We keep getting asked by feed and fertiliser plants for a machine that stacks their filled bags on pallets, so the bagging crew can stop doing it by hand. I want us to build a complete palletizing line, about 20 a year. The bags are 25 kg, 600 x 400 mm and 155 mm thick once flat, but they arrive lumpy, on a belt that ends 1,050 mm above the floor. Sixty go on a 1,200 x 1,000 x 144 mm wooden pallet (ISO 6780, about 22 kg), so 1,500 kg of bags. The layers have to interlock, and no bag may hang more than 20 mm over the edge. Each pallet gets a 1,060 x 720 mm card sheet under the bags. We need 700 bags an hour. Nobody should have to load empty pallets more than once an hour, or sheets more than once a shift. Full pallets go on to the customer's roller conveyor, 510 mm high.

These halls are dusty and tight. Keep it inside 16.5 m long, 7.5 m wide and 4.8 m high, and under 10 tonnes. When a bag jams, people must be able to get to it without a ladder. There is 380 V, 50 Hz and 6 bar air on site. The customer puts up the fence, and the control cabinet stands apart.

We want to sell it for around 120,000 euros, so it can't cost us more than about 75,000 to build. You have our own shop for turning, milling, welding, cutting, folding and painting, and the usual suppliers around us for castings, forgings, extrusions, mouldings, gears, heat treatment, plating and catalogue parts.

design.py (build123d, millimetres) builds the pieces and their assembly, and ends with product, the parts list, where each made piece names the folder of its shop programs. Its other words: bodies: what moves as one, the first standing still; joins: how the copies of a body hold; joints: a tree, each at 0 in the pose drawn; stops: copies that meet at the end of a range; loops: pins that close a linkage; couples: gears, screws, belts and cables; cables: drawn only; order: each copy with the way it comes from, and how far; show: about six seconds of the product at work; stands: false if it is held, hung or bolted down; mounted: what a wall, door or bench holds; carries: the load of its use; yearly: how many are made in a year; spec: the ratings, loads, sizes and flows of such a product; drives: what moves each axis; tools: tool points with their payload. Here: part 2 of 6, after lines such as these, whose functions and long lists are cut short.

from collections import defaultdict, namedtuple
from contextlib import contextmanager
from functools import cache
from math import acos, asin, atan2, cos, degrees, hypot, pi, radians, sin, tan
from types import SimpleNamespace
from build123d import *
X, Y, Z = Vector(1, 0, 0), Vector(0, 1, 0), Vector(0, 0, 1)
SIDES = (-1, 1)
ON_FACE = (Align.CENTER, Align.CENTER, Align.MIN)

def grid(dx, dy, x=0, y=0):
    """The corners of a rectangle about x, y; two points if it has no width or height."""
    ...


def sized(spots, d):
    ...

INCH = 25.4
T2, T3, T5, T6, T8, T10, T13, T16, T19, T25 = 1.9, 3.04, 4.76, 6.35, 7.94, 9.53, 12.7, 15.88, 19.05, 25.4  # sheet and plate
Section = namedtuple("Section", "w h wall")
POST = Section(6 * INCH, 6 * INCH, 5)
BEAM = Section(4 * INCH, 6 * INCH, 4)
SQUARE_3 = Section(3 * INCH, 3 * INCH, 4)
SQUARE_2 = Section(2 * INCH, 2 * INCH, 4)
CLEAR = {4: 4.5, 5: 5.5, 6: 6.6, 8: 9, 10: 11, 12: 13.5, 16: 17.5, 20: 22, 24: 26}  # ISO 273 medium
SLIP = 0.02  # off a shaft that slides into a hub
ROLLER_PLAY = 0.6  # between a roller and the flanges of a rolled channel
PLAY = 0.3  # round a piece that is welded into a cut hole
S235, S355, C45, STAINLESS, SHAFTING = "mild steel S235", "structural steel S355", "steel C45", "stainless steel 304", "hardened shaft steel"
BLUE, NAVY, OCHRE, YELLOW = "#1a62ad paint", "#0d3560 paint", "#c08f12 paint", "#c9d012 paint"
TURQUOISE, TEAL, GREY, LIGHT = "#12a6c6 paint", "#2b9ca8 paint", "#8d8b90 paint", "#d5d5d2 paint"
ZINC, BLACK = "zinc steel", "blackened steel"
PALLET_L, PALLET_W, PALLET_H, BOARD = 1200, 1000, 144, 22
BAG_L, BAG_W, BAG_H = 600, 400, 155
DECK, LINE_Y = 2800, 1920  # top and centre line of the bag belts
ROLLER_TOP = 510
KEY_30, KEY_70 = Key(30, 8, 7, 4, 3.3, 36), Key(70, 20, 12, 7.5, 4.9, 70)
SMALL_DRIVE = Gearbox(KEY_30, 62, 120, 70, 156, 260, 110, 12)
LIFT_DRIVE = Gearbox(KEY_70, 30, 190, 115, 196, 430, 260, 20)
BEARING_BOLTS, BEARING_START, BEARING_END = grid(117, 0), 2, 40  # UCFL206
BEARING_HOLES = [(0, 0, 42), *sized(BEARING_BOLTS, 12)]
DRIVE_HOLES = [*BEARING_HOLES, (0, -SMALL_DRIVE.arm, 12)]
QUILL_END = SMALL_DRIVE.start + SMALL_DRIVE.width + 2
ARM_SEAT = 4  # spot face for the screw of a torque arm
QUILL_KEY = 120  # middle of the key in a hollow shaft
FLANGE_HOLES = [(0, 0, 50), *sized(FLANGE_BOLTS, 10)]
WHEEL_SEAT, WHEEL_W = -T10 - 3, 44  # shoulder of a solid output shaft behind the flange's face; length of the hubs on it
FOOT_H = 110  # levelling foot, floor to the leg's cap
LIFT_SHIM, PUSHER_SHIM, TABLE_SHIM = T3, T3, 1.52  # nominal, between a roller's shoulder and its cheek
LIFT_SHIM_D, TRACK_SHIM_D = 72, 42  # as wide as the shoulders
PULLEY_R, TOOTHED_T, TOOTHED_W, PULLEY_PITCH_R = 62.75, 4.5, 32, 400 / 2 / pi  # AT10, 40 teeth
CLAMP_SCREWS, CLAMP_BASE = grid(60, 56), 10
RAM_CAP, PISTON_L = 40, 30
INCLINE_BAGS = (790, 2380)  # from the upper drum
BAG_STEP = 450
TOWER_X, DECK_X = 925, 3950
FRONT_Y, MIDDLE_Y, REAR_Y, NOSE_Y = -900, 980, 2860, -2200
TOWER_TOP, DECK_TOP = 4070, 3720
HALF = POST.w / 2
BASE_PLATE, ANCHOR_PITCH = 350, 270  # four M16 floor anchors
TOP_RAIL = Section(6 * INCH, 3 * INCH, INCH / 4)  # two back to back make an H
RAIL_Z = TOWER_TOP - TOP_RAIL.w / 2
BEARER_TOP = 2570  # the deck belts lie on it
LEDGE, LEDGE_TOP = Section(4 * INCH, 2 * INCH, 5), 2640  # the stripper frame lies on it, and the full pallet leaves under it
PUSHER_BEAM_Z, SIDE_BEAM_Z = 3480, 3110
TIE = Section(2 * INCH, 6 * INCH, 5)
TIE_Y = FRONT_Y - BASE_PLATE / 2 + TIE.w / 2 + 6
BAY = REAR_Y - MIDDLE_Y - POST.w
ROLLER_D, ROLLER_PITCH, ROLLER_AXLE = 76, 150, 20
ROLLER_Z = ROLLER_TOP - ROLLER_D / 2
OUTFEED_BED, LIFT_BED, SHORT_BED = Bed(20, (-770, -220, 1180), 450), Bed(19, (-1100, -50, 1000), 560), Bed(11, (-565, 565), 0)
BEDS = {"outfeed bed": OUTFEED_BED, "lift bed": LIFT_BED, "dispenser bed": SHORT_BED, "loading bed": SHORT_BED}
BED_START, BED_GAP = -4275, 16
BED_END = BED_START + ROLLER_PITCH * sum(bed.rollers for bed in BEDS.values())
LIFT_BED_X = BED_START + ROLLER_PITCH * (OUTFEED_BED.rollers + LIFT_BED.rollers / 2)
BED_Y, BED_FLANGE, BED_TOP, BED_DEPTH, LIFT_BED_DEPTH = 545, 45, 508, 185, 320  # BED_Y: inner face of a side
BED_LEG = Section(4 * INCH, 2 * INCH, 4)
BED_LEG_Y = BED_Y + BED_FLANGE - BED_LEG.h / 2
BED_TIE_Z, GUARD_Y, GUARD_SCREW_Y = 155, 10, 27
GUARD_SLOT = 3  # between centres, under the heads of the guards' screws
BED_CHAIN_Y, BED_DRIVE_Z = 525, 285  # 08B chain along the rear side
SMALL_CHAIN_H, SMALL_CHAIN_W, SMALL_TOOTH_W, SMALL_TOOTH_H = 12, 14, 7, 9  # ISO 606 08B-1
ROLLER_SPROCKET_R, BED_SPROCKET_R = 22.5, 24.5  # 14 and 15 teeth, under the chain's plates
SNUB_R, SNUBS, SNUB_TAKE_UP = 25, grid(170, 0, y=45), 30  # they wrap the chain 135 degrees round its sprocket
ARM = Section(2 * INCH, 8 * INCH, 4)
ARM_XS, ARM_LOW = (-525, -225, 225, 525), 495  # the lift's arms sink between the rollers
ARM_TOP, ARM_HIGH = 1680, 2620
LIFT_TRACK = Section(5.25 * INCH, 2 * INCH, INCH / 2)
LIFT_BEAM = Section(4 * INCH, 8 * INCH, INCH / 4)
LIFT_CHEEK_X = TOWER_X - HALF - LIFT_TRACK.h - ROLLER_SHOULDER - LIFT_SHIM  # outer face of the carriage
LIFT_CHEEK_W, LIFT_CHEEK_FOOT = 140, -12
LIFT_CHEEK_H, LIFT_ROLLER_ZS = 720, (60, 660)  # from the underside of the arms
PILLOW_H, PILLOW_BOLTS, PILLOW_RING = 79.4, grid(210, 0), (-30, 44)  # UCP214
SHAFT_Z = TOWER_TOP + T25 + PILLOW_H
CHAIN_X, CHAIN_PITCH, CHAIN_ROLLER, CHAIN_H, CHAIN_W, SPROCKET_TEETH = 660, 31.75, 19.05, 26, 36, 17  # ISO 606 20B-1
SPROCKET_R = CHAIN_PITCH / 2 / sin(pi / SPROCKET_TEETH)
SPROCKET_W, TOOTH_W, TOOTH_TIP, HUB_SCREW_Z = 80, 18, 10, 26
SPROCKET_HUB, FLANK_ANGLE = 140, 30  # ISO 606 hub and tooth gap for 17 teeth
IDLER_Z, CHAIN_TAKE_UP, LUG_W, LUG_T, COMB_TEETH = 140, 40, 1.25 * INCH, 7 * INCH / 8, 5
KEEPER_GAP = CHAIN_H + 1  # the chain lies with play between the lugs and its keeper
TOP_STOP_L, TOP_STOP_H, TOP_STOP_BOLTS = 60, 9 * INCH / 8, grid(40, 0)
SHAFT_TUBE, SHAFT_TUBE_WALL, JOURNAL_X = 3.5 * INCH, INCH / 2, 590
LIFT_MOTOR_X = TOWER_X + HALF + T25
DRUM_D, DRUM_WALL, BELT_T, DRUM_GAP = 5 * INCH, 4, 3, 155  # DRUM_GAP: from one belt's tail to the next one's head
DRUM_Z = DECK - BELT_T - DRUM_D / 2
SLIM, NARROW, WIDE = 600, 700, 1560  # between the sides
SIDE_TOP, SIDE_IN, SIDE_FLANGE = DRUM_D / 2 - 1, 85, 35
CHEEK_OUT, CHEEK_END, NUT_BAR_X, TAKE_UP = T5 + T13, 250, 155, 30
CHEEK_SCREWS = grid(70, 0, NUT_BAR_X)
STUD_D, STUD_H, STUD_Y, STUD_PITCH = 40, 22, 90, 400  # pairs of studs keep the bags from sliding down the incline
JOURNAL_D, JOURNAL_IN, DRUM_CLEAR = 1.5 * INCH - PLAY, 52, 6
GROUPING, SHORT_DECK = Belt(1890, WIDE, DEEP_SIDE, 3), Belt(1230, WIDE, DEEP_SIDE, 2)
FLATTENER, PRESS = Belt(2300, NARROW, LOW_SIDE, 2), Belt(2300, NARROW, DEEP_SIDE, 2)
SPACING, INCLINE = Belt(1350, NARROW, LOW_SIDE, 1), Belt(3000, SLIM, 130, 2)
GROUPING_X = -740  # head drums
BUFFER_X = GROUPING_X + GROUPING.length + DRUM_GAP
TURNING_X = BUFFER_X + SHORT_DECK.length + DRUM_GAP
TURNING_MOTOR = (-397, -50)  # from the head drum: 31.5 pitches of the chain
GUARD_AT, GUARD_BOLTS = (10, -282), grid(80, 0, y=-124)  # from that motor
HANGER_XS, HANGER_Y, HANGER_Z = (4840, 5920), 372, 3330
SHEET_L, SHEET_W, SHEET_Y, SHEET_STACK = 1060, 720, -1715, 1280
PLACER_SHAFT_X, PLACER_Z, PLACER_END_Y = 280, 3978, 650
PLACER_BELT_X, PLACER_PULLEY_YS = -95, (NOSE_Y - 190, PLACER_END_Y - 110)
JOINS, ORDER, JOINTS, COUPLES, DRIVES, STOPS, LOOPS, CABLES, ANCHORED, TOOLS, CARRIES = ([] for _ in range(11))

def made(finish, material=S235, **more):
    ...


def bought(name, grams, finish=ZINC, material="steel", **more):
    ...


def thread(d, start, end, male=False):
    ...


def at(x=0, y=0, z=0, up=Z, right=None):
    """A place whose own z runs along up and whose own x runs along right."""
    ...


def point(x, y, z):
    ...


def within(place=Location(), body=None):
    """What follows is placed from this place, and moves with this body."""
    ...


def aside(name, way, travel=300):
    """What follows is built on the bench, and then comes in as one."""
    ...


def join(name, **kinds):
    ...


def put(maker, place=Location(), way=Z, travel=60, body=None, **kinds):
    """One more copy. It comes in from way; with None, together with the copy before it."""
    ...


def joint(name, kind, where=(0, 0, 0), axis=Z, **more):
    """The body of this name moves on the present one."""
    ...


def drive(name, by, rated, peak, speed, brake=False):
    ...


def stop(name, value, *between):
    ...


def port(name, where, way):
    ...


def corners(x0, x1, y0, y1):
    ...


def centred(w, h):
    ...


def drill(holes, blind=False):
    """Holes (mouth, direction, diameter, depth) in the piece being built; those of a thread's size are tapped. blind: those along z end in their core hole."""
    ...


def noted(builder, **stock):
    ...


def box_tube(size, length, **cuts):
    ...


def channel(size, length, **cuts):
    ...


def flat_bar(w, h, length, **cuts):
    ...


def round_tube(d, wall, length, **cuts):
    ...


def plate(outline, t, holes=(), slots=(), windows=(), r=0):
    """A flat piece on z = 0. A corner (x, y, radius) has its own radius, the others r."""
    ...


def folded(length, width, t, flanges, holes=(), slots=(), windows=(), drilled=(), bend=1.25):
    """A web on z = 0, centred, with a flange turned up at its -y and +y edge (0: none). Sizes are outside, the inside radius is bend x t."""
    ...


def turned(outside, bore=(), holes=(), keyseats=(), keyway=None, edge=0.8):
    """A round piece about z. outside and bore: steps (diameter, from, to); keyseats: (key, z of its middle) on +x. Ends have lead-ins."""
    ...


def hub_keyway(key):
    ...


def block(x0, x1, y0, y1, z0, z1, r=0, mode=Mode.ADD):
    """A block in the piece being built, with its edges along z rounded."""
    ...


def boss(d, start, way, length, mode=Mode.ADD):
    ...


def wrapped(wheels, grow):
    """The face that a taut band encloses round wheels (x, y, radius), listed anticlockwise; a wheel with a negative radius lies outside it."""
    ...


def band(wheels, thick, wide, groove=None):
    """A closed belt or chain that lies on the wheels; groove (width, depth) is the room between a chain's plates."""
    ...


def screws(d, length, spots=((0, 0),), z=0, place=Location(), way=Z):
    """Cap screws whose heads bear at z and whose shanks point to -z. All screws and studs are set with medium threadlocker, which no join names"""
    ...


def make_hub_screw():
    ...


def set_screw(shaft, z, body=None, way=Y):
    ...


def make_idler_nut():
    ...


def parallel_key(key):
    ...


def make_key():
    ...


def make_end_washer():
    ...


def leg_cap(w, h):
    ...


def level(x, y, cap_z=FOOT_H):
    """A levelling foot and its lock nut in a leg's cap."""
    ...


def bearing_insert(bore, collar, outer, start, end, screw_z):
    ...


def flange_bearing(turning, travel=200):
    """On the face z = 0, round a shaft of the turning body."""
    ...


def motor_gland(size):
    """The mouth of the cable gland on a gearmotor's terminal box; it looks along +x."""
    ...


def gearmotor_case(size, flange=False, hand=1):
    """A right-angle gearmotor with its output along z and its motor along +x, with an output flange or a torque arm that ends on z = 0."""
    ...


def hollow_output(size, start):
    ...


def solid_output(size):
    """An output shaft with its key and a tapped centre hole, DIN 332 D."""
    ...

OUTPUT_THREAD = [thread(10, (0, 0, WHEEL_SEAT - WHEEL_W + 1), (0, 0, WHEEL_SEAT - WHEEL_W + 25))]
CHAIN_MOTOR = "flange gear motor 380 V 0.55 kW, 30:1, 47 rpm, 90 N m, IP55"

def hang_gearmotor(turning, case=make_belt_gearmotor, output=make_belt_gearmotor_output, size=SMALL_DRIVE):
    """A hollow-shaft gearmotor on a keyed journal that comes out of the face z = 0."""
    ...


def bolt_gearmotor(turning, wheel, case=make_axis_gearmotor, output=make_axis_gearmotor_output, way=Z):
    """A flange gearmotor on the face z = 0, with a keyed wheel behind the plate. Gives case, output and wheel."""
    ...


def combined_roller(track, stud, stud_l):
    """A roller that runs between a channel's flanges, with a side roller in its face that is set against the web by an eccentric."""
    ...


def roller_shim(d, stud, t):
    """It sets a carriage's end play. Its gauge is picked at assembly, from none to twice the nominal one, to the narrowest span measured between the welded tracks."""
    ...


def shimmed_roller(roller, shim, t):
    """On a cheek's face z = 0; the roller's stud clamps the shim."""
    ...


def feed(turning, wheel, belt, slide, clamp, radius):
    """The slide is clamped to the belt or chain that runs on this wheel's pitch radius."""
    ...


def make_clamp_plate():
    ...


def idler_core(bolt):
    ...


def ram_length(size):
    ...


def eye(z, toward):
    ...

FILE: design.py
def ram_rod(size, pivot=False):
    """Drawn in."""
    with BuildPart() as rod:
        boss(size.bore - 0.06, (0, 0, RAM_CAP + size.stroke), Z, PISTON_L)
        boss(size.rod, (0, 0, RAM_CAP + size.stroke), -Z, RAM_CAP + size.stroke + size.nose - 2 * size.rod * pivot)
        if pivot:
            eye(-size.nose, 2 * size.rod)
        else:
            drill([((0, 0, -size.nose), Z, size.tip, 2.5 * size.tip)])
    return rod.part


def ram_name(size):
    return f"air cylinder ISO 15552, bore {size.bore}, stroke {size.stroke}, 6 bar, with reed switches" + " and load-holding valves" * (size.bore >= 100)


def barrel_of(size, grams, name=None, finish=GREY):
    return bought(name or ram_name(size), grams, finish, "aluminium", threads=[thread(size.screw, (x, y, 0), (x, y, 2 * size.screw)) for x, y in grid(size.bolts, size.bolts)])


def rod_of(size, grams, name=None):
    return bought(name or ram_name(size), grams, "chrome", threads=[thread(size.tip, (0, 0, -size.nose), (0, 0, 2.5 * size.tip - size.nose))])


def fit_ram(name, size, barrel, rod, out, bolt_l=None, way=Z, travel=None, seat=T13, label=None):
    """A cylinder on a plate as thick as seat, with its rod so far out and on the body of this name. Gives its two parts."""
    pair = put(barrel, way=way, travel=travel or size.nose + out + 20), put(rod, Pos(0, 0, -out), None, body=name)
    if bolt_l:
        screws(size.screw, bolt_l, grid(size.bolts, size.bolts), seat, at(up=-Z))
    for k in (0, 1):
        port((label or name, k), (0, size.side / 2 + 14, RAM_CAP / 2 + k * (ram_length(size) - RAM_CAP)), Y)
    return pair


def ram(name, size, barrel, rod, out, bolt_l=None, **fitting):
    """The slide of this name along +z, with its cylinder. Gives the cylinder's two parts."""
    joint(name, "slide", range=[out - size.stroke, out])
    pair = fit_ram(name, size, barrel, rod, out, bolt_l, **fitting)
    for value in (out - size.stroke, out):
        stop(name, value, pair[1], pair[0])
    return pair


def air_drive(name, pair, bore, rod, speed):
    force = 0.6 * pi / 4 * (bore ** 2 - rod ** 2)
    drive(name, pair, 0.85 * force, force, speed)


# ======== Goods

def pallet(length, width):
    with BuildPart() as wood:
        for y in (50 - width / 2, 0, width / 2 - 50):
            block(-length / 2, length / 2, y - 50, y + 50, 0, BOARD)
            for x in (60 - length / 2, 0, length / 2 - 60):
                block(x - 60, x + 60, y - 50, y + 50, BOARD, PALLET_H - BOARD)
        block(-length / 2, length / 2, -width / 2, width / 2, PALLET_H - BOARD, PALLET_H)
    return wood.part


@bought("wooden pallet 1200 x 1000, ISO 6780", 22000, "#96600f paint", "pine", prop=True)
def make_pallet():
    return pallet(PALLET_L, PALLET_W)


@bought("wooden pallet for slip sheets", 14000, "#96600f paint", "pine", prop=True)
def make_sheet_pallet():
    return pallet(SHEET_L, SHEET_W)


@bought("stack of corrugated slip sheets", 150000, "#c4c4c8 paint", "card", prop=True)
def make_sheet_stack():
    with BuildPart() as stack:
        Box(SHEET_L, SHEET_W, SHEET_STACK, align=ON_FACE)
    return stack.part


@bought("filled bag 25 kg", 25000, "#dedcd8 plastic", "PP", prop=True)
def make_bag():
    with BuildPart() as bag:
        Box(BAG_L, BAG_W, BAG_H, align=ON_FACE)
        chamfer(bag.edges(), 24)
    return bag.part


@bought("layer of five filled bags", 125000, "#dedcd8 plastic", "PP", prop=True)
def make_bag_layer():
    """Three bags side by side and two end to end, pressed together."""
    with BuildPart() as layer:
        with Locations(*[Pos(k * BAG_W, (BAG_L - PALLET_W) / 2, 0) * Rot(0, 0, 90) for k in (-1, 0, 1)], *grid(BAG_L, 0, y=(PALLET_W - BAG_W) / 2)):
            add(make_bag())
    return layer.part


def stack_bags(layers):
    """A pallet and its layers; every other layer is turned."""
    below = put(make_pallet)
    for k in range(layers):
        below = put(make_bag_layer, Pos(0, 0, PALLET_H + k * BAG_H) * Rot(0, 0, 180 * (layers - 1 - k)), travel=(layers - k) * BAG_H, rests=below)


def carried(name, axis, travel, **more):
    """Goods only lie on what carries them."""
    return within(body=joint(name, "slide", axis=axis, range=[0, travel], loose=True, **more))


# ======== Tower and deck frame

@made(BLUE)
def make_base_plate():
    return plate(centred(BASE_PLATE, BASE_PLATE), T13, [(0, 0, 30), *sized(grid(ANCHOR_PITCH, ANCHOR_PITCH), CLEAR[16])], r=10)


@made(BLUE)
def make_tower_post():
    return box_tube(POST, TOWER_TOP - POST.h - T13)


@made(BLUE)
def make_corner_post():
    return box_tube(POST, TOWER_TOP - T5 - T13)


@made(BLUE)
def make_deck_post():
    return box_tube(POST, DECK_TOP - T5 - T13)


@made(BLUE)
def make_post_cap():
    return plate(centred(POST.w - 4, POST.h - 4), T5, r=8)


@made(BLUE)
def make_top_rail():
    return channel(TOP_RAIL, MIDDLE_Y + HALF - NOSE_Y)


@made(BLUE)
def make_nose_beam():
    half = TOWER_X + HALF
    spots = [(s * PLACER_SHAFT_X, PLACER_Z, CLEAR[16]) for s in SIDES] + [(PLACER_BELT_X, PLACER_PULLEY_Z + PULLEY_R, 42)]
    return channel(TOP_RAIL, 2 * half, holes=[((z - RAIL_Z, 0, half + x), Y, d, TOP_RAIL.wall) for x, z, d in spots])


@made(BLUE)
def make_placer_end_beam():
    half = TOWER_X - TOP_RAIL.wall
    return channel(Section(5 * INCH, 2 * INCH, TOP_RAIL.wall), 2 * half, holes=[((RAIL_Z - PLACER_Z, 0, half + s * PLACER_SHAFT_X), Y, CLEAR[16], TOP_RAIL.wall) for s in SIDES])


@made(BLUE)
def make_bay_beam():
    return box_tube(BEAM, BAY)


@made(BLUE)
def make_cross_beam():
    return box_tube(BEAM, 2 * TOWER_X - POST.w)


@made(BLUE)
def make_deck_beam():
    return box_tube(BEAM, DECK_X - TOWER_X - POST.w)


@made(BLUE)
def make_ledge():
    return box_tube(LEDGE, BAY)


@made(BLUE)
def make_brace():
    return box_tube(Section(5 * INCH, 4 * INCH, 4), BAY / cos(pi / 4), mitres=(45, 45))


@made(BLUE)
def make_knee_plate():
    return plate([(14, 0), (220, 0), (220, 20), (20, 220), (0, 220), (0, 14)], T10)


@made(BLUE)
def make_floor_tie():
    return box_tube(SQUARE_2, BAY)


@made(BLUE)
def make_front_tie():
    return box_tube(TIE, 2 * TOWER_X - ANCHOR_PITCH - 30)


def build_frame():
    posts, beams = {}, {}
    rows = [(x * TOWER_X, y, make_tower_post) for x in SIDES for y in (FRONT_Y, MIDDLE_Y)]
    rows += [(x * TOWER_X, REAR_Y, make_corner_post) for x in SIDES] + [(DECK_X, y, make_deck_post) for y in (MIDDLE_Y, REAR_Y)]
    feet = {}
    for x, y, maker in rows:
        feet[x, y] = put(make_base_plate, Pos(x, y, 0))
        posts[x, y] = put(maker, Pos(x, y, T13), weld=feet[x, y])
        if maker is not make_tower_post:
            put(make_post_cap, Pos(x, y, (DECK_TOP if x == DECK_X else TOWER_TOP) - T5), weld=posts[x, y])
    ANCHORED.extend(feet.values())

    def across(maker, x, y, z):
        return put(maker, at(x, y + HALF, z, Y), X, 200, weld=[posts[x, y], posts[x, y + REAR_Y - MIDDLE_Y]])

    def along(x, y, z):
        maker, end = (make_cross_beam, TOWER_X) if x < 0 else (make_deck_beam, DECK_X)
        return put(maker, at(x + HALF, y, z, X), Y, 200, weld=[posts[x, y], posts[end, y]])

    under_cap = T5 + BEAM.h / 2
    for y in (MIDDLE_Y, REAR_Y):
        beams["deck top", y] = along(TOWER_X, y, DECK_TOP - under_cap)
        for x in (-TOWER_X, TOWER_X):
            beams["bearer", x, y] = along(x, y, BEARER_TOP - BEAM.h / 2)
    along(-TOWER_X, REAR_Y, TOWER_TOP - under_cap)
    beams["pusher rear"] = along(-TOWER_X, REAR_Y, PUSHER_BEAM_Z)
    end_beam = across(make_bay_beam, DECK_X, MIDDLE_Y, DECK_TOP - under_cap)
    for y, side in ((MIDDLE_Y, 1), (REAR_Y, -1)):
        put(make_knee_plate, at(DECK_X + side * T10 / 2, y + side * HALF, DECK_TOP - T5 - BEAM.h, -X * side, Y * side), X, 100, weld=[end_beam, posts[DECK_X, y]])
    for y in (FRONT_Y, MIDDLE_Y):
        beams["side", y] = across(make_bay_beam, -TOWER_X, y, SIDE_BEAM_Z)
    for x, z, rise in ((-TOWER_X, 1080, 1), (TOWER_X, 1450, -1), (DECK_X, 1720, -1)):
        run = Vector(0, 1, rise).normalized()
        put(make_brace, at(x, MIDDLE_Y + HALF, z - rise * BAY / 2, run, Vector(0, -1, rise).normalized()), X, 200, weld=[posts[x, MIDDLE_Y], posts[x, REAR_Y]])
    across(make_floor_tie, -TOWER_X, MIDDLE_Y, 80)
    rails = {}
    for side in SIDES:
        x = side * TOWER_X
        beams["ledge", side] = across(make_ledge, x, FRONT_Y, LEDGE_TOP - LEDGE.h / 2)
        for face in SIDES:
            rails[side, face] = put(make_top_rail, at(x, NOSE_Y, RAIL_Z, Y, Z * face), weld=[posts[x, FRONT_Y], posts[x, MIDDLE_Y]])
        join(rails[side, 1], weld=rails[side, -1])
    beams["top side"] = put(make_bay_beam, at(-TOWER_X, MIDDLE_Y + HALF, RAIL_Z, Y), Z, 200, weld=[rails[-1, -1], rails[-1, 1], posts[-TOWER_X, REAR_Y]])
    beams["placer"] = put(make_placer_end_beam, at(TOP_RAIL.wall - TOWER_X, PLACER_END_Y, RAIL_Z, X, -Z), -Y, PLACER_END_Y - NOSE_Y + 100, weld=[rails[-1, 1], rails[1, -1]])
    beams["nose"] = put(make_nose_beam, at(-TOWER_X - HALF, NOSE_Y, RAIL_Z, X, Z), -Y, weld=rails.values())
    beams["tie"] = put(make_front_tie, at(ANCHOR_PITCH / 2 + 15 - TOWER_X, TIE_Y, T13 + TIE.h / 2, X), weld=[feet[x * TOWER_X, FRONT_Y] for x in SIDES])
    return feet, posts, beams, rails


FEET, POSTS, BEAMS, RAILS = build_frame()


# ======== Pallet conveyor

def roller_xs(bed):
    return [ROLLER_PITCH * (k - (bed.rollers - 1) / 2) for k in range(bed.rollers)]


def bed_side(bed, depth, notches=()):
    z = ROLLER_Z - BED_TOP + depth / 2
    floor = ARM_LOW - ARM.h - 15 - BED_TOP + depth / 2
    return folded(bed.rollers * ROLLER_PITCH - BED_GAP, depth, T5, (BED_FLANGE, BED_FLANGE), [(x, z, CLEAR[10]) for x in roller_xs(bed)],
                  windows=[corners(x - ARM.w / 2 - 8, x + ARM.w / 2 + 8, floor, depth) for x in notches],
                  drilled=[((x, depth / 2, GUARD_SCREW_Y), -Y, 5, T5) for x, _ in guard_screws(bed) if not notches])


@made(TURQUOISE)
def make_bed_side():
    return bed_side(SHORT_BED, BED_DEPTH)


@made(BLUE)
def make_lift_bed_rear():
    return bed_side(LIFT_BED, BED_DEPTH)


@made(TURQUOISE)
def make_lift_bed_front():
    return bed_side(LIFT_BED, LIFT_BED_DEPTH, [x - LIFT_BED_X for x in ARM_XS])  # notches for the lift's arms


@made(TURQUOISE)
def make_bed_leg():
    return box_tube(BED_LEG, BED_TOP - BED_DEPTH - FOOT_H - T10)


@made(TURQUOISE)
def make_short_bed_leg():
    return box_tube(BED_LEG, BED_TOP - LIFT_BED_DEPTH - FOOT_H - T10)


@made(TURQUOISE)
def make_bed_leg_cap():
    return leg_cap(BED_LEG.w, BED_LEG.h)


@made(TURQUOISE)
def make_bed_tie():
    return box_tube(SQUARE_2, 2 * BED_LEG_Y - BED_LEG.h)


def bed_spine(bed):
    return box_tube(SQUARE_2, bed.legs[-1] - bed.legs[-2] - SQUARE_2.w)


@made(TURQUOISE)
def make_bed_spine():
    return bed_spine(SHORT_BED)


@made(TURQUOISE)
def make_lift_bed_spine():
    return bed_spine(LIFT_BED)


@made(TURQUOISE)
def make_bed_motor_plate():
    return plate(corners(-108, 108, BED_TIE_Z - 12 - BED_DRIVE_Z, 105), T10, FLANGE_HOLES, [(x, y, SNUB_TAKE_UP, CLEAR[12], 90) for x, y in SNUBS], r=3)


@bought(CHAIN_MOTOR, 16000, GREY, "aluminium")
def make_bed_gearmotor():
    return gearmotor_case(SMALL_DRIVE, flange=True)


@bought(CHAIN_MOTOR, 3000, "steel", threads=OUTPUT_THREAD)
def make_bed_gearmotor_output():
    return solid_output(SMALL_DRIVE)


def small_sprocket(r, z):
    """The rim of an 08B sprocket in the piece being built."""
    boss(2 * r, (0, 0, z - SMALL_CHAIN_W / 2), Z, SMALL_CHAIN_W)
    boss(2 * (r + SMALL_TOOTH_H), (0, 0, z - SMALL_TOOTH_W / 2), Z, SMALL_TOOTH_W)


def small_chain(wheels):
    return band(wheels, SMALL_CHAIN_H, SMALL_CHAIN_W, groove=(SMALL_TOOTH_W + 0.6, SMALL_TOOTH_H + 0.3))  # links


@bought("sprocket 08B-1, 15 teeth, bore 30 with keyway", 450, BLACK)
def make_bed_sprocket():
    with BuildPart() as sprocket:
        Cylinder(23, WHEEL_W, align=ON_FACE)
        small_sprocket(BED_SPROCKET_R, WHEEL_W - SMALL_CHAIN_W / 2)
        Hole(KEY_30.shaft / 2)
        add(hub_keyway(KEY_30), mode=Mode.SUBTRACT)
    return sprocket.part


PALLET_ROLLER = "pallet conveyor roller 76 x 3 with sealed 6204 bearings and sprocket 08B, 14 teeth"


@bought(PALLET_ROLLER, 2700, threads=[thread(10, (0, 0, s * BED_Y), (0, 0, s * (BED_Y - 20))) for s in SIDES])
def make_roller_axle():
    with BuildPart() as axle:
        Cylinder(ROLLER_AXLE / 2, 2 * BED_Y)
        for side in SIDES:
            boss(30, (0, 0, side * (BED_Y - 64)), Z * side, 14)  # inner ring
            drill([((0, 0, side * BED_Y), -Z * side, 10, 20)])
    return axle.part


@bought(PALLET_ROLLER, 6300, "#b4b0ac paint")
def make_pallet_roller():
    end = BED_Y - 35
    with BuildPart() as shell:
        Cylinder(ROLLER_D / 2, 2 * end)
        for side in SIDES:
            boss(47, (0, 0, side * end), -Z * side, 12, Mode.SUBTRACT)  # mouth of the bearing's seat
        Cylinder(18, BED_CHAIN_Y, align=ON_FACE)
        small_sprocket(ROLLER_SPROCKET_R, BED_CHAIN_Y)
        Hole(ROLLER_AXLE / 2 + 1)
        Cylinder(15.03, 2 * (BED_Y - 49.9), mode=Mode.SUBTRACT)
        Cylinder(ROLLER_D / 2 - 3, 2 * (BED_Y - 70), mode=Mode.SUBTRACT)
    return shell.part


SNUB_ROLLER = "chain tension roller 50 with sealed ball bearings on a tapped stand-off"
SNUB_Z = WHEEL_W - WHEEL_SEAT - T10 - SMALL_CHAIN_W / 2


@bought(SNUB_ROLLER, 190, "steel", threads=[thread(12, (0, 0, 0), (0, 0, 20))])
def make_snub_pin():
    return turned([(30, 0, SNUB_Z - 9.1), (20, SNUB_Z - 9.1, SNUB_Z + 9.1), (28, SNUB_Z + 9.1, SNUB_Z + 12)], holes=[((0, 0, 0), Z, 12, 20)])


@bought(SNUB_ROLLER, 210, BLACK)
def make_snub_roller():
    return turned([(2 * SNUB_R, SNUB_Z - 9, SNUB_Z + 9)], [(20.06, SNUB_Z - 9, SNUB_Z + 9)])


def bed_chain(bed):
    end, z = roller_xs(bed)[-1], BED_DRIVE_Z - ROLLER_Z
    tight, slack = ((bed.drive_x + x, z + y, -SNUB_R - SMALL_CHAIN_H) for x, y in SNUBS)
    return small_chain([(-end, 0, ROLLER_SPROCKET_R), tight, (bed.drive_x, z, BED_SPROCKET_R), slack, (end, 0, ROLLER_SPROCKET_R)])


@bought("roller chain 08B-1, 262 links", 2200, BLACK)
def make_bed_chain():
    return bed_chain(SHORT_BED)


@bought("roller chain 08B-1, 450 links", 3400, BLACK)
def make_lift_bed_chain():
    return bed_chain(LIFT_BED)


def guard_screws(bed):
    return grid(bed.rollers * ROLLER_PITCH - 300, 0, y=GUARD_SCREW_Y - GUARD_Y)


def chain_guard(bed):
    """It covers the chain and keeps it down on the sprockets."""
    return folded(bed.rollers * ROLLER_PITCH - BED_GAP, 86, T3, (0, 30), slots=[(x, y, GUARD_SLOT, CLEAR[5], 0) for x, y in guard_screws(bed)])


@made(TURQUOISE)
def make_bed_guard():
    return chain_guard(SHORT_BED)


@made(BLUE)
def make_lift_bed_guard():
    return chain_guard(LIFT_BED)


@made(TURQUOISE)
def make_end_stop_post():
    return box_tube(SQUARE_3, ROLLER_TOP + 20 - T10)


@made(TURQUOISE)
def make_end_stop_foot():
    return plate(corners(-130, 50, -55, 55), T10, [*sized(grid(0, 64, -100), CLEAR[16]), (0, 0, 30)], r=8)


@made(TURQUOISE)
def make_end_stop_rib():
    return plate([(0, 0), (80, 0), (80, 15), (12, 190), (0, 190)], T6)


@made("#0a4a70 paint")
def make_end_stop_plate():
    return plate(centred(2 * BED_Y, 310), T6, r=15)


@made(TURQUOISE)
def make_outfeed_side():
    return bed_side(OUTFEED_BED, BED_DEPTH)


@made(TURQUOISE)
def make_outfeed_spine():
    return bed_spine(OUTFEED_BED)


@bought("roller chain 08B-1, 474 links", 4000, BLACK)
def make_outfeed_chain():
    return bed_chain(OUTFEED_BED)


@made(BLUE)
def make_outfeed_guard():
    return chain_guard(OUTFEED_BED)


BED_PIECES = {
    OUTFEED_BED: (make_outfeed_side, make_outfeed_side, make_outfeed_spine, make_outfeed_chain, make_outfeed_guard),
    LIFT_BED: (make_lift_bed_front, make_lift_bed_rear, make_lift_bed_spine, make_lift_bed_chain, make_lift_bed_guard),
    SHORT_BED: (make_bed_side, make_bed_side, make_bed_spine, make_bed_chain, make_bed_guard),
}
BED_GUARDS, BED_REARS = {}, {}


def build_bed(name, bed):
    """One roller bed about its own middle. Gives its rollers by their x in the line."""
    front, rear, spine_piece, chain_piece, guard = BED_PIECES[bed]
    depth = LIFT_BED_DEPTH if bed is LIFT_BED else BED_DEPTH
    face = BED_CHAIN_Y + SMALL_CHAIN_W / 2 + WHEEL_SEAT - WHEEL_W
    with aside(name, Z, 600):
        legs, ties = {}, []
        for x in bed.legs:
            ties.append(put(make_bed_tie, at(x, BED_LEG.h / 2 - BED_LEG_Y, BED_TIE_Z, Y)))
            for side in SIDES:
                leg = make_short_bed_leg if bed is LIFT_BED and side < 0 else make_bed_leg
                legs[x, side] = put(leg, Pos(x, side * BED_LEG_Y, FOOT_H + T10), Y * side, weld=ties[-1])
                put(make_bed_leg_cap, Pos(x, side * BED_LEG_Y, FOOT_H), -Z, weld=legs[x, side])
        put(front, at(0, -BED_Y, BED_TOP - depth / 2, -Y), -Y, weld=[legs[x, -1] for x in bed.legs])
        BED_REARS[name] = put(rear, at(0, BED_Y, BED_TOP - BED_DEPTH / 2, Y, -X), Y, weld=[legs[x, 1] for x in bed.legs])
        spine = put(spine_piece, at(SQUARE_2.w / 2 + bed.legs[-2], face - SQUARE_2.w / 2, BED_TIE_Z, X), -Z, weld=ties[-2:])
        put(make_bed_motor_plate, at(bed.drive_x, face + T10, BED_DRIVE_Z, -Y), weld=spine)
        for x, side in legs:
            level(x, side * BED_LEG_Y)
        with within(at(bed.drive_x, face, BED_DRIVE_Z, -Y)):
            snubs = {}
            for k, (x, y) in enumerate(SNUBS, 1):
                body = joint(f"{name} snub {k}", "hinge", (x, y, -T10 - SNUB_Z))
                put(make_snub_pin, at(x, y, -T10, -Z), Y, 250)
                snubs[body] = put(make_snub_roller, at(x, y, -T10, -Z), None, body=body)
            screws(12, 25, SNUBS)
            *motor, sprocket = bolt_gearmotor(name, make_bed_sprocket, make_bed_gearmotor, make_bed_gearmotor_output)
        drive(name, motor, 90, 160, 47 * 6)
        rollers = {}
        for k, x in enumerate(roller_xs(bed), 1):
            body = joint(f"{name} roller {k}", "hinge", (x, 0, ROLLER_Z), -Y)
            put(make_roller_axle, at(x, 0, ROLLER_Z, Y), travel=100)
            rollers[body] = put(make_pallet_roller, at(x, 0, ROLLER_Z, Y), None, body=body)
        for side in SIDES:
            screws(10, 20, [(x, 0) for x in roller_xs(bed)], place=at(0, side * (BED_Y + T5), ROLLER_Z, Y * side))
        chain = put(chain_piece, at(0, BED_CHAIN_Y, ROLLER_Z, -Y), "wound")
        COUPLES.extend({"follows": body, "drive": name, "between": [roller, sprocket], "belt": chain} for body, roller in rollers.items())
        COUPLES.extend({"follows": body, "drive": name, "between": [snub, sprocket], "belt": chain, "crossed": True} for body, snub in snubs.items())  # they run on the chain's back
        with within(at(0, BED_Y + GUARD_Y, BED_TOP + T3)):
            BED_GUARDS[name] = put(guard, at(up=-Z, right=-X))
            screws(5, 8, guard_screws(bed))
    return {point(x, 0, 0)[0]: roller for x, roller in zip(roller_xs(bed), rollers.values())}


def build_pallet_conveyor():
    rollers, x = {}, BED_START
    for name, bed in BEDS.items():
        with within(Pos(x + bed.rollers * ROLLER_PITCH / 2, 0, 0)):
            rollers |= build_bed(name, bed)
        x += bed.rollers * ROLLER_PITCH
    x, posts = BED_END + 10 + SQUARE_3.w / 2, []
    for y in (side * (BED_Y - SQUARE_3.w / 2) for side in SIDES):
        ANCHORED.append(foot := put(make_end_stop_foot, Pos(x, y, 0), X, 200))
        posts.append(put(make_end_stop_post, Pos(x, y, T10), X, weld=foot))
        put(make_end_stop_rib, at(x - SQUARE_3.w / 2, y - T6 / 2, T10, Y, -X), -X, weld=[foot, posts[-1]])
    put(make_end_stop_plate, at(x + SQUARE_3.w / 2, 0, ROLLER_TOP - 125, X), X, weld=posts)
    return rollers


ROLLERS = build_pallet_conveyor()


# ======== Lift

@bought("adjustable combined roller bearing 107 with stud M24 x 25", 2800, "steel", threads=[thread(24, (0, 0, 0), (0, 0, -25), True)])
def make_lift_roller():
    return combined_roller(LIFT_TRACK, 24, 25)


@made(ZINC)
def make_lift_shim():
    return roller_shim(LIFT_SHIM_D, 24, LIFT_SHIM)


LIFT_ROLLER_R = LIFT_TRACK.w / 2 - LIFT_TRACK.wall - ROLLER_PLAY / 2


@made(BLUE, S355)
def make_lift_track():
    run = ARM_HIGH - ARM_LOW + LIFT_ROLLER_ZS[1] - LIFT_ROLLER_ZS[0] + 2 * LIFT_ROLLER_R
    return channel(LIFT_TRACK, run + TOP_STOP_L, holes=[((x, LIFT_TRACK.wall, run + TOP_STOP_L / 2), -Y, 12, LIFT_TRACK.wall) for x, _ in TOP_STOP_BOLTS])


@made(ZINC)
def make_lift_top_stop():
    return flat_bar(3 * INCH, TOP_STOP_H, TOP_STOP_L, holes=[((x, TOP_STOP_H / 2, TOP_STOP_L / 2), -Y, CLEAR[12], TOP_STOP_H) for x, _ in TOP_STOP_BOLTS])


@made(BLUE)
def make_lift_stop():
    return plate(corners(-65, 65, 0, 48), T10, r=2)


@made(YELLOW, S355)
def make_lift_beam():
    return box_tube(LIFT_BEAM, 2 * (LIFT_CHEEK_X - T25))


@made(YELLOW)
def make_lift_top_beam():
    return box_tube(ARM, 2 * (LIFT_CHEEK_X - T25))


@made(YELLOW, S355)
def make_lift_arm():
    return box_tube(ARM, PALLET_W / 2 - 45 - FRONT_Y - LIFT_BEAM.w / 2)


@made(YELLOW)
def make_lift_arm_cap():
    return plate(centred(ARM.w - 4, ARM.h - 4), T3, [(0, 0, 7)], r=6)


@made(YELLOW, S355)
def make_lift_cheek():
    return plate(corners(-LIFT_CHEEK_W / 2, LIFT_CHEEK_W / 2, LIFT_CHEEK_FOOT, LIFT_CHEEK_H), T25, [(0, z, 24) for z in LIFT_ROLLER_ZS], r=15)


@made(YELLOW, S355)
def make_chain_lug():
    """The chain's plates lie on a pair of these, one on each side of the comb."""
    return flat_bar(LUG_W, LUG_T, 160, holes=[((y - (T16 + LUG_W) / 2, LUG_T / 2, 80 + x), -Y, 8, LUG_T) for x, y in CLAMP_SCREWS if y > 0])


@made(YELLOW, S355)
def make_chain_comb():
    """Its teeth stand between the chain's rollers and carry the lift."""
    seat, pitch_line, half = CHAIN_ROLLER / 2 + 0.15, LUG_T + CHAIN_H / 2, COMB_TEETH * CHAIN_PITCH / 2
    root, tip = pitch_line - seat, pitch_line + TOOTH_TIP
    tooth = [(seat - 0.3, root, 8), (seat + 1.5, tip, 2), (CHAIN_PITCH - seat - 1.5, tip, 2), (CHAIN_PITCH - seat + 0.3, root, 8)]
    teeth = [(k * CHAIN_PITCH - half + x, y, r) for k in range(COMB_TEETH) for x, y, r in tooth]
    return plate([(-half, 0), (half, 0), (half, root), *teeth[::-1], (-half, root)], T16)


@made(YELLOW)
def make_keeper_spacer():
    return round_tube(5 * INCH / 8, 3, KEEPER_GAP)

@made(GREY, S355)
def make_lift_shaft_tube():
    return round_tube(SHAFT_TUBE, SHAFT_TUBE_WALL, 2 * JOURNAL_X, holes=[((SHAFT_TUBE / 2, 0, JOURNAL_X), -X, 4.5, SHAFT_TUBE_WALL + 1)])


@made(GREY, S355)
def make_lift_sleeve():
    """Through it the end screw clamps gearmotor hub, bearing ring and sprocket against the journal's shoulder."""
    return round_tube(3 * INCH, 2.5, TOWER_X + PILLOW_RING[0] - CHAIN_X - SPROCKET_W / 2)


@made("steel", S355)
def make_lift_journal():
    """Its z is the distance from the middle of the shaft."""
    seat, end = CHAIN_X - SPROCKET_W / 2, LIFT_MOTOR_X + LIFT_DRIVE.start + 140
    return turned([(SHAFT_TUBE - 2 * SHAFT_TUBE_WALL - PLAY, JOURNAL_X - 25, JOURNAL_X), (SHAFT_TUBE - 2, JOURNAL_X, seat), (KEY_70.shaft - SLIP, seat, end)],
                  holes=[((0, 0, end), -Z, 20, 40)], keyseats=[(KEY_70, CHAIN_X), (KEY_70, end - 50)])


@bought("parallel key DIN 6885 A 20 x 12 x 70", 125, "steel")
def make_lift_key():
    return parallel_key(KEY_70)


@made(BLACK, C45)
def make_lift_sprocket():
    """The chain's rollers lie in the gaps, and its plates clear the hub."""
    hub, tip, seat = SPROCKET_HUB, SPROCKET_R + TOOTH_TIP, CHAIN_ROLLER / 2 + 0.15
    blank = turned([(hub, -SPROCKET_W / 2, -TOOTH_W / 2), (2 * tip, -TOOTH_W / 2, TOOTH_W / 2), (hub, TOOTH_W / 2, SPROCKET_W / 2)],
                   [(KEY_70.shaft, -SPROCKET_W / 2, SPROCKET_W / 2)], holes=[((0, hub / 2, HUB_SCREW_Z), -Y, 12, (hub - KEY_70.shaft) / 2 + 1)], keyway=KEY_70)
    gap = [(SPROCKET_R, 0, seat), (SPROCKET_R + 2 * TOOTH_TIP, 0, seat + 2 * TOOTH_TIP * sin(radians(FLANK_ANGLE)))]
    with BuildPart() as sprocket:
        add(blank)
        for k in range(SPROCKET_TEETH):
            extrude(Rot(0, 0, 360 * k / SPROCKET_TEETH) * wrapped(gap, 0), amount=TOOTH_W / 2, both=True, mode=Mode.SUBTRACT)
    return noted(sprocket, **blank.stock, gap=gap)


PILLOW_BLOCK = "pillow block bearing unit UCP214, sealed"


@bought(PILLOW_BLOCK, 4600, GREY, "cast iron")
def make_pillow_block():
    with BuildPart() as housing:
        block(-133, 133, -PILLOW_H, 27 - PILLOW_H, -36, 36)
        block(-70, 70, -PILLOW_H, 0, -22, 22)
        Cylinder(77, 48)
        Hole(62.5)
        drill([((x, -PILLOW_H, 0), Y, 24.5, 27) for x, _ in PILLOW_BOLTS])
    return housing.part


@bought(PILLOW_BLOCK, 2100, "steel", threads=[thread(6, (0, 35, 36), (0, 44, 36))])
def make_pillow_insert():
    return bearing_insert(KEY_70.shaft, 88, 125, *PILLOW_RING, 36)


@made(BLUE)
def make_pillow_pad():
    return plate(centred(290, 100), T25, sized(PILLOW_BOLTS, 20), r=10)


@made(BLUE)
def make_torque_pad():
    return plate(centred(90, 90), T25, [(0, 0, 20)], r=10)


LIFT_MOTOR = "hollow-shaft helical-bevel brake gear motor with encoder 380 V 3 kW, 63:1, 23 rpm, 1150 N m, IP55"


@bought(LIFT_MOTOR, 95000, GREY, "cast iron")
def make_right_lift_gearmotor():
    return gearmotor_case(LIFT_DRIVE)


@bought(LIFT_MOTOR, 95000, GREY, "cast iron")
def make_left_lift_gearmotor():
    return gearmotor_case(LIFT_DRIVE, hand=-1)


@bought(LIFT_MOTOR, 12000, "steel")
def make_lift_gearmotor_output():
    return hollow_output(LIFT_DRIVE, TOWER_X + PILLOW_RING[1] - LIFT_MOTOR_X)


@made(ZINC)
def make_lift_end_washer():
    return turned([(4 * INCH - 2, 0, 12)], [(CLEAR[20], 0, 12)])


IDLER = "idler sprocket 20B-1, 17 teeth, with sealed ball bearings"


@bought(IDLER, 4200, BLACK)
def make_lift_idler():
    with BuildPart() as wheel:
        Cylinder(SPROCKET_HUB / 2, 44)
        Cylinder(SPROCKET_R + TOOTH_TIP, TOOTH_W)  # teeth
        Hole(17)
        Cylinder(26.03, 30.2, mode=Mode.SUBTRACT)
    return wheel.part


@bought(IDLER, 400, "steel")
def make_lift_idler_core():
    return idler_core(20)


@made(BLUE)
def make_idler_bracket():
    return plate(corners(TIE_Y + TIE.w / 2 - FRONT_Y, 40, -100, 25)[:2] + [(40, 60, 25), (-50, 60), (TIE_Y + TIE.w / 2 - FRONT_Y, 10)], T13,
                 slots=[(0, 0, CHAIN_TAKE_UP, CLEAR[20], 90)])


@bought("roller chain 20B-1, 272 links", 31000, BLACK)
def make_lift_chain():
    r = SPROCKET_R - CHAIN_H / 2
    return band([(0, IDLER_Z, r), (0, SHAFT_Z, r)], CHAIN_H, CHAIN_W, groove=(TOOTH_W + 1.5, CHAIN_H / 2 + TOOTH_TIP))  # links


def build_lift():
    low, high, floor = ARM_LOW - ARM_TOP, ARM_HIGH - ARM_TOP, ARM_TOP - ARM.h
    foot, head = floor + low + LIFT_ROLLER_ZS[0] - LIFT_ROLLER_R, floor + high + LIFT_ROLLER_ZS[1] + LIFT_ROLLER_R
    joint("lift", "slide", (0, FRONT_Y, ARM_TOP), range=[low, high])
    tracks, stops, rollers, arms = {}, {}, {}, []
    for side in SIDES:
        x, post = side * (TOWER_X - HALF), POSTS[side * TOWER_X, FRONT_Y]
        tracks[side] = put(make_lift_track, at(x, FRONT_Y, foot, Z, Y * side), -X * side, weld=post)
        stops[side, 0] = put(make_lift_stop, at(x, FRONT_Y, foot - T10, Z, Y * side), -X * side, weld=[post, tracks[side]])
        put(make_pillow_pad, at(side * TOWER_X, FRONT_Y, TOWER_TOP, Z, Y), weld=[RAILS[side, -1], RAILS[side, 1]])
        put(make_torque_pad, at(side * (TOWER_X + HALF), FRONT_Y, SHAFT_Z - LIFT_DRIVE.arm, X * side), X * side, weld=post)
        put(make_idler_bracket, at(side * (CHAIN_X + 25 + T13 / 2) - T13 / 2, FRONT_Y, IDLER_Z, X), Y, weld=BEAMS["tie"])
    with aside("lift carriage", Z, head + TOP_STOP_L - floor + 30), within(body="lift"):
        inner = LIFT_CHEEK_X - T25
        beam = put(make_lift_beam, at(-inner, FRONT_Y, floor + ARM.h / 2, X))
        cheeks = [put(make_lift_cheek, at(side * inner, FRONT_Y, floor, X * side, Y * side), X * side, weld=beam) for side in SIDES]
        put(make_lift_top_beam, at(-inner, FRONT_Y - 25, floor + 1.5 * ARM.h + 30, X), -Y, 200, weld=cheeks)
        for x in ARM_XS:
            arms.append(put(make_lift_arm, at(x, FRONT_Y + LIFT_BEAM.w / 2, floor + ARM.h / 2, Y), Y, weld=beam))
            put(make_lift_arm_cap, at(x, PALLET_W / 2 - 45, floor + ARM.h / 2, Y), Y, weld=arms[-1])
        for side in SIDES:
            with within(Pos(side * CHAIN_X, FRONT_Y + LIFT_BEAM.w / 2, floor + 100)):
                put(make_chain_comb, at(T16 / 2, 0, 0, -X, Z), Y, weld=beam)
                for s in SIDES:
                    lug = put(make_chain_lug, at(s * (T16 + LUG_W) / 2, LUG_T / 2, -s * 80, Z * s, X * s), Y, weld=beam)
                    for z, x in CLAMP_SCREWS:
                        if x * s > 0:
                            put(make_keeper_spacer, at(x, LUG_T, z, Y), Y, weld=lug)
            for k, z in enumerate(LIFT_ROLLER_ZS):
                with within(at(side * LIFT_CHEEK_X, FRONT_Y, floor + z, X * side)):
                    rollers[side, k] = shimmed_roller(make_lift_roller, make_lift_shim, LIFT_SHIM)
    for side in SIDES:
        with within(at(side * (TOWER_X - HALF - LIFT_TRACK.wall), FRONT_Y, head, Z, Y * side)):
            stops[side, 1] = put(make_lift_top_stop, Pos(0, TOP_STOP_H / 2, 0), Y)
            screws(12, 40, TOP_STOP_BOLTS, place=at(0, TOP_STOP_H, TOP_STOP_L / 2, Y))
    for k, value in enumerate((low, high)):
        stop("lift", value, rollers[1, k], stops[1, k])
    shaft = joint("lift shaft", "hinge", (0, FRONT_Y, SHAFT_Z), X)
    ends, sprockets = {side: at(0, FRONT_Y, SHAFT_Z, X * side, Y) for side in SIDES}, {}
    with aside("lift shaft", Z):
        tube = put(make_lift_shaft_tube, at(-JOURNAL_X, FRONT_Y, SHAFT_Z, X), body=shaft)
        for side in SIDES:
            put(make_lift_journal, ends[side], X * side, body=shaft, weld=tube)
        for side in SIDES:
            with within(ends[side], shaft):
                put(make_lift_key, Pos(0, 0, CHAIN_X), X)
                sprockets[side] = put(make_lift_sprocket, Pos(0, 0, CHAIN_X), travel=620)
                put(make_hub_screw, at(0, (KEY_70.shaft - SLIP) / 2 + 35, CHAIN_X + HUB_SCREW_Z, Y), Y)
                put(make_lift_sleeve, Pos(0, 0, CHAIN_X + SPROCKET_W / 2), travel=560)
            with within(at(side * TOWER_X, FRONT_Y, SHAFT_Z, X * side, Y * side)):
                put(make_pillow_block, travel=340)
                put(make_pillow_insert, way=None, body=shaft)
                set_screw(KEY_70.shaft - SLIP, 36, shaft)
    for side, case in zip(SIDES, (make_left_lift_gearmotor, make_right_lift_gearmotor)):
        screws(20, 50, PILLOW_BOLTS, T25 + 27, at(side * TOWER_X, FRONT_Y, TOWER_TOP, Z, Y))
        with within(ends[side] * Pos(0, 0, LIFT_MOTOR_X)):
            put(make_lift_key, Pos(0, 0, LIFT_DRIVE.start + 90), X, body=shaft)
            motor = put(case, travel=260), put(make_lift_gearmotor_output, way=None, body=shaft)
            screws(20, 50, [(0, -side * LIFT_DRIVE.arm)], LIFT_DRIVE.start - ARM_SEAT)
            port(("lift", side), motor_gland(LIFT_DRIVE), X)
            with within(Pos(0, 0, LIFT_DRIVE.start + LIFT_DRIVE.width + 2), shaft):
                put(make_lift_end_washer)
                screws(20, 100, z=12)
        with within(at(side * CHAIN_X, FRONT_Y, IDLER_Z, -X * side)):
            body = joint(f"lift idler {'left' if side < 0 else 'right'}", "hinge", axis=Z * -side)
            put(make_lift_idler_core)
            idler = put(make_lift_idler, way=None, body=body)
            screws(20, 80, z=25)
            put(make_idler_nut, at(0, 0, -25 - T13, -Z), -Z, 25)
        chain = put(make_lift_chain, at(side * CHAIN_X, FRONT_Y, 0, X), "wound")
        COUPLES.append({"follows": body, "drive": shaft, "between": [idler, sprockets[side]], "belt": chain})
        with within(at(side * CHAIN_X, FRONT_Y + LIFT_BEAM.w / 2 + LUG_T + KEEPER_GAP, floor + 100, Y, Z), "lift"):
            clamp = put(make_clamp_plate, travel=20)  # it keeps the chain down on the comb
            screws(8, 50, CLAMP_SCREWS, T6)
    feed(shaft, sprockets[1], chain, "lift", clamp, SPROCKET_R)
    drive("lift", motor, 2 * 1150e3 / SPROCKET_R, 2 * 1800e3 / SPROCKET_R, 23 * SPROCKET_TEETH * CHAIN_PITCH / 60, True)  # both gearmotors, under the name of one
    TOOLS.append({"on": arms[1], "at": [0, 0, ARM_TOP], "payload_kg": 1500})
    return arms


ARMS = build_lift()


# ======== Bag belts

def belt_side(belt, **cuts):
    length, axis = belt.length - 2 * SIDE_IN, belt.side / 2 - SIDE_TOP
    holes = [(end * (belt.length / 2 - x), axis, CLEAR[10]) for end in SIDES for x, _ in CHEEK_SCREWS]
    return folded(length, belt.side, T5, (SIDE_FLANGE, SIDE_FLANGE), holes, **cuts)


def panel_length(belt):
    return (belt.length - 2 * SIDE_IN - 20) / belt.panels


def slider_panel(belt):
    return folded(belt.inner, panel_length(belt) - 2, T3, (40, 40))


def flat_belt(belt):
    return band([(0, 0, DRUM_D / 2), (belt.length, 0, DRUM_D / 2)], BELT_T, belt.inner - 50)


def belting(belt, kind="PVC-coated fabric"):
    length, width = round(2 * belt.length + pi * DRUM_D, -1), belt.inner - 50
    return bought(f"{kind} conveyor belt {width} x {length:.0f} with hinged lacing", round(length * width * 3.5e-3), "#6f8272 plastic", kind.split()[-1])


@made(BLUE)
def make_grouping_side():
    return belt_side(GROUPING)


@made("#0a62c8 paint")
def make_deck_side():
    return belt_side(SHORT_DECK)


@made(OCHRE)
def make_flattener_side():
    return belt_side(FLATTENER, slots=[(150 * k, 36, 50, 20, 0) for k in range(-5, 6)])


@made(OCHRE)
def make_press_side():
    return belt_side(PRESS, drilled=[((x - HEAD_X, -PRESS.side / 2, HANGER_Y - NARROW / 2), Y, CLEAR[10], T5) for x in HANGER_XS])


@made(OCHRE)
def make_spacing_side():
    return belt_side(SPACING)


@made(OCHRE)
def make_incline_side():
    return belt_side(INCLINE)


@made(BLUE)
def make_grouping_panel():
    return slider_panel(GROUPING)


@made(BLUE)
def make_deck_panel():
    return slider_panel(SHORT_DECK)


@made(OCHRE)
def make_flattener_panel():
    return slider_panel(FLATTENER)


@made(OCHRE)
def make_spacing_panel():
    return slider_panel(SPACING)


@made(OCHRE)
def make_incline_panel():
    return slider_panel(INCLINE)


@belting(GROUPING)
def make_grouping_belt():
    return flat_belt(GROUPING)


@belting(SHORT_DECK)
def make_deck_belt():
    return flat_belt(SHORT_DECK)


@belting(FLATTENER)
def make_flattener_belt():
    return flat_belt(FLATTENER)


@belting(SPACING)
def make_spacing_belt():
    return flat_belt(SPACING)


@belting(INCLINE, "studded rough-top rubber")
def make_incline_belt():
    with BuildPart() as belt:
        add(flat_belt(INCLINE))
        for x in range(STUD_PITCH // 2, INCLINE.length, STUD_PITCH):
            free = not any(-BAG_STEP - STUD_D / 2 < INCLINE.length - x - bag + BAG_L / 2 < BAG_L + STUD_D / 2 for bag in INCLINE_BAGS)
            for run, side in ((run, side) for run in SIDES[:1 + free] for side in SIDES):
                boss(STUD_D, (x, run * DRUM_D / 2, side * STUD_Y), Y * run, BELT_T + STUD_H)
    return belt.part


@made(GREY)
def make_slim_drum():
    return round_tube(DRUM_D, DRUM_WALL, SLIM - 2 * DRUM_CLEAR)


@made(GREY)
def make_narrow_drum():
    return round_tube(DRUM_D, DRUM_WALL, NARROW - 2 * DRUM_CLEAR)


@made(GREY)
def make_wide_drum():
    return round_tube(DRUM_D, DRUM_WALL, WIDE - 2 * DRUM_CLEAR)


@made(GREY)
def make_drum_disc():
    return turned([(DRUM_D - 2 * DRUM_WALL - PLAY, 0, 12)], [(JOURNAL_D + PLAY, 0, 12)], holes=[((40, 0, 12), -Z, 4.5, 12)])


@made("steel", S355)
def make_plain_journal():
    """z = 0 is the face that its bearing sits on."""
    return turned([(JOURNAL_D, -JOURNAL_IN, BEARING_START), (30 - SLIP, BEARING_START, BEARING_END + 3)])


def keyed_journal(end, key_z):
    return turned([(JOURNAL_D, -JOURNAL_IN, BEARING_START), (30 - SLIP, BEARING_START, end)], holes=[((0, 0, end), -Z, 10, 22)], keyseats=[(KEY_30, key_z)])


@made("steel", S355)
def make_drive_journal():
    return keyed_journal(QUILL_END - 2, QUILL_KEY)


@made("steel", S355)
def make_sprocket_journal():
    return keyed_journal(BEARING_END + WHEEL_W - 1, BEARING_END + WHEEL_W / 2)


@made(ZINC)
def make_head_plate():
    return plate(corners(-74, CHEEK_END, -46, 46), T13, BEARING_HOLES + sized(CHEEK_SCREWS, CLEAR[10]), r=20)


@made(ZINC)
def make_drive_plate():
    ear = -SMALL_DRIVE.arm - 22
    return plate([(-74, 46), (-74, -46), (-24, ear), (24, ear), (60, -46), (CHEEK_END, -46), (CHEEK_END, 46)], T13, DRIVE_HOLES + sized(CHEEK_SCREWS, CLEAR[10]), r=20)


@made(ZINC)
def make_tail_plate():
    return plate(corners(-74, CHEEK_END, -46, 46), T13, BEARING_HOLES, [(x + TAKE_UP / 2 - 5, y, TAKE_UP, CLEAR[10], 0) for x, y in CHEEK_SCREWS], r=20)


@made(GREY)
def make_nut_bar():
    return plate(centred(110, 32), T13, [(x - NUT_BAR_X, y, 10) for x, y in CHEEK_SCREWS], r=4)


@made(GREY)
def make_jack_lug():
    return plate(corners(-20, 20, -10, 16), T13, [(0, 0, 10)], r=1)


BELT_PIECES = {
    GROUPING: (make_grouping_side, make_grouping_panel, make_grouping_belt),
    SHORT_DECK: (make_deck_side, make_deck_panel, make_deck_belt),
    FLATTENER: (make_flattener_side, make_flattener_panel, make_flattener_belt),
    PRESS: (make_press_side, make_flattener_panel, make_flattener_belt),
    SPACING: (make_spacing_side, make_spacing_panel, make_spacing_belt),
    INCLINE: (make_incline_side, make_incline_panel, make_incline_belt),
}
DRUMS = {SLIM: make_slim_drum, NARROW: make_narrow_drum, WIDE: make_wide_drum}
BELT_SIDES = {}


def belt_frame(belt):
    """Sides and slider bed, with the head drum's middle at the origin and the tail toward +x. Gives the sides."""
    side_piece, panel_piece, _ = BELT_PIECES[belt]
    places = {s: at(belt.length / 2, s * belt.inner / 2, SIDE_TOP - belt.side / 2, Y * s, -X * s) for s in SIDES}
    sides = {-1: put(side_piece, places[-1])}
    panels = [put(panel_piece, at(SIDE_IN + 10 + (k + 0.5) * panel_length(belt), 0, DRUM_D / 2, -Z, Y), Y, weld=sides[-1]) for k in range(belt.panels)]
    sides[1] = put(side_piece, places[1], Y, weld=panels)
    for s in SIDES:
        put(make_jack_lug, at(belt.length - CHEEK_END - 12, s * (belt.inner / 2 + T5 + 10), 0, -X, Z * s), Y * s, weld=sides[s])
        for x in (NUT_BAR_X, belt.length - NUT_BAR_X):
            put(make_nut_bar, at(x, s * belt.inner / 2, 0, -Y * s), -Y * s, weld=sides[s])
    return sides


def belt_end(body, belt, x, drive_side=0, chain=False):
    """A drum in its bearings: the head drum at x = 0, with its gearmotor, or the tail drum on its take-up. Gives the drum."""
    joint(body, "hinge", (x, 0, 0), -Y)
    inward, wide = -X if x else X, belt.inner == WIDE
    ends = {s: at(x, s * (belt.inner / 2 + CHEEK_OUT), 0, Y * s, inward) for s in SIDES}
    with aside(body + " drum", Z if wide else -inward, 150), within(body=body):
        shell = put(DRUMS[belt.inner], at(x, DRUM_CLEAR - belt.inner / 2, 0, Y))
        for s in SIDES:
            with within(ends[s]):
                disc = put(make_drum_disc, Pos(0, 0, -CHEEK_OUT - DRUM_CLEAR - 18), weld=shell)
                put(make_plain_journal if s != drive_side else make_sprocket_journal if chain else make_drive_journal, weld=disc)
    for s in SIDES:
        with within(ends[s]):
            hung = s == drive_side and not chain
            put(make_tail_plate if x else make_drive_plate if hung else make_head_plate, Pos(0, 0, -T13), travel=200)
            screws(10, 30, CHEEK_SCREWS)
            flange_bearing(body)
            if hung:
                drive(body, hang_gearmotor(body), 85, 150, 74 * 6, True)
            if x:
                screws(10, 55, place=at(CHEEK_END + 55, 0, 10 - T13, X))
    return shell


def close_belt(name, belt, tail, head):
    loop = put(BELT_PIECES[belt][2], at(up=-Y), "wound")
    COUPLES.append({"follows": name + " tail", "drive": name, "between": [tail, head], "belt": loop})


def belt_works(name, belt, drive_side):
    close_belt(name, belt, belt_end(name + " tail", belt, belt.length), belt_end(name, belt, 0, drive_side))


# ======== Deck belts

@made(BLUE)
def make_deck_joist():
    return box_tube(SQUARE_3, REAR_Y - MIDDLE_Y - BEAM.w)


@made(BLUE)
def make_deck_motor_plate():
    return plate(corners(BEARER_TOP - DRUM_Z - TURNING_MOTOR[1], 66, -140, 105), T10, FLANGE_HOLES + sized(GUARD_BOLTS, 6), r=3)


@bought("roller chain 08B-1, 78 links", 700, BLACK)
def make_deck_chain():
    return small_chain([(*TURNING_MOTOR, BED_SPROCKET_R), (0, 0, BED_SPROCKET_R)])


@made(YELLOW)
def make_deck_chain_guard():
    return folded(350, 190, T3, (0, 75), [(y - GUARD_AT[1], x - GUARD_AT[0], CLEAR[6]) for x, y in GUARD_BOLTS])


def build_deck_belts():
    rows = (("grouping belt", GROUPING, GROUPING_X, -TOWER_X), ("buffer belt", SHORT_DECK, BUFFER_X, TOWER_X), ("turning belt", SHORT_DECK, TURNING_X, TOWER_X))
    joists = {name: [put(make_deck_joist, at(x + along, MIDDLE_Y + BEAM.w / 2, BEARER_TOP - SQUARE_3.h / 2, Y), travel=100, weld=[BEAMS["bearer", bay, y] for y in (MIDDLE_Y, REAR_Y)])
                     for along in (0.2 * belt.length, 0.78 * belt.length)] for name, belt, x, bay in rows}
    head = at(TURNING_X, LINE_Y - WIDE / 2 - CHEEK_OUT, DRUM_Z, -Y)
    chain_z = BEARING_END + WHEEL_W - SMALL_CHAIN_W / 2
    motor = head * at(*TURNING_MOTOR, chain_z + WHEEL_W - SMALL_CHAIN_W / 2 - WHEEL_SEAT, Z, Y)
    bearer = BEAMS["bearer", TOWER_X, MIDDLE_Y]
    put(make_deck_motor_plate, motor * Pos(0, 0, -T10), weld=bearer)
    for name, belt, x, _ in rows:
        chained = name == "turning belt"
        with within(Pos(x, LINE_Y, DRUM_Z)):
            with aside(name, Z):
                BELT_SIDES[name] = belt_frame(belt)
                tail = belt_end(name + " tail", belt, belt.length)
            for side in BELT_SIDES[name].values():
                join(side, weld=joists[name])
            close_belt(name, belt, tail, belt_end(name, belt, 0, -1 if chained else 1, chained))
    with within(head * Pos(0, 0, BEARING_END), name):
        put(make_key, Pos(0, 0, WHEEL_W / 2), X, 20)
        wheel = put(make_bed_sprocket)
        put(make_end_washer, Pos(0, 0, WHEEL_W))
        screws(10, 25, z=WHEEL_W + 6)
    with within(motor):
        *pair, sprocket = bolt_gearmotor("turning belt motor", make_bed_sprocket)
    chain = put(make_deck_chain, head * Pos(0, 0, chain_z), "wound")
    with within(motor):
        put(make_deck_chain_guard, at(*GUARD_AT, T3, -Z, Y))
        screws(6, 12, GUARD_BOLTS, T3)
    COUPLES.append({"follows": "turning belt motor", "drive": "turning belt", "between": [sprocket, wheel], "belt": chain})
    drive("turning belt", pair, 80, 140, 74 * 6, True)
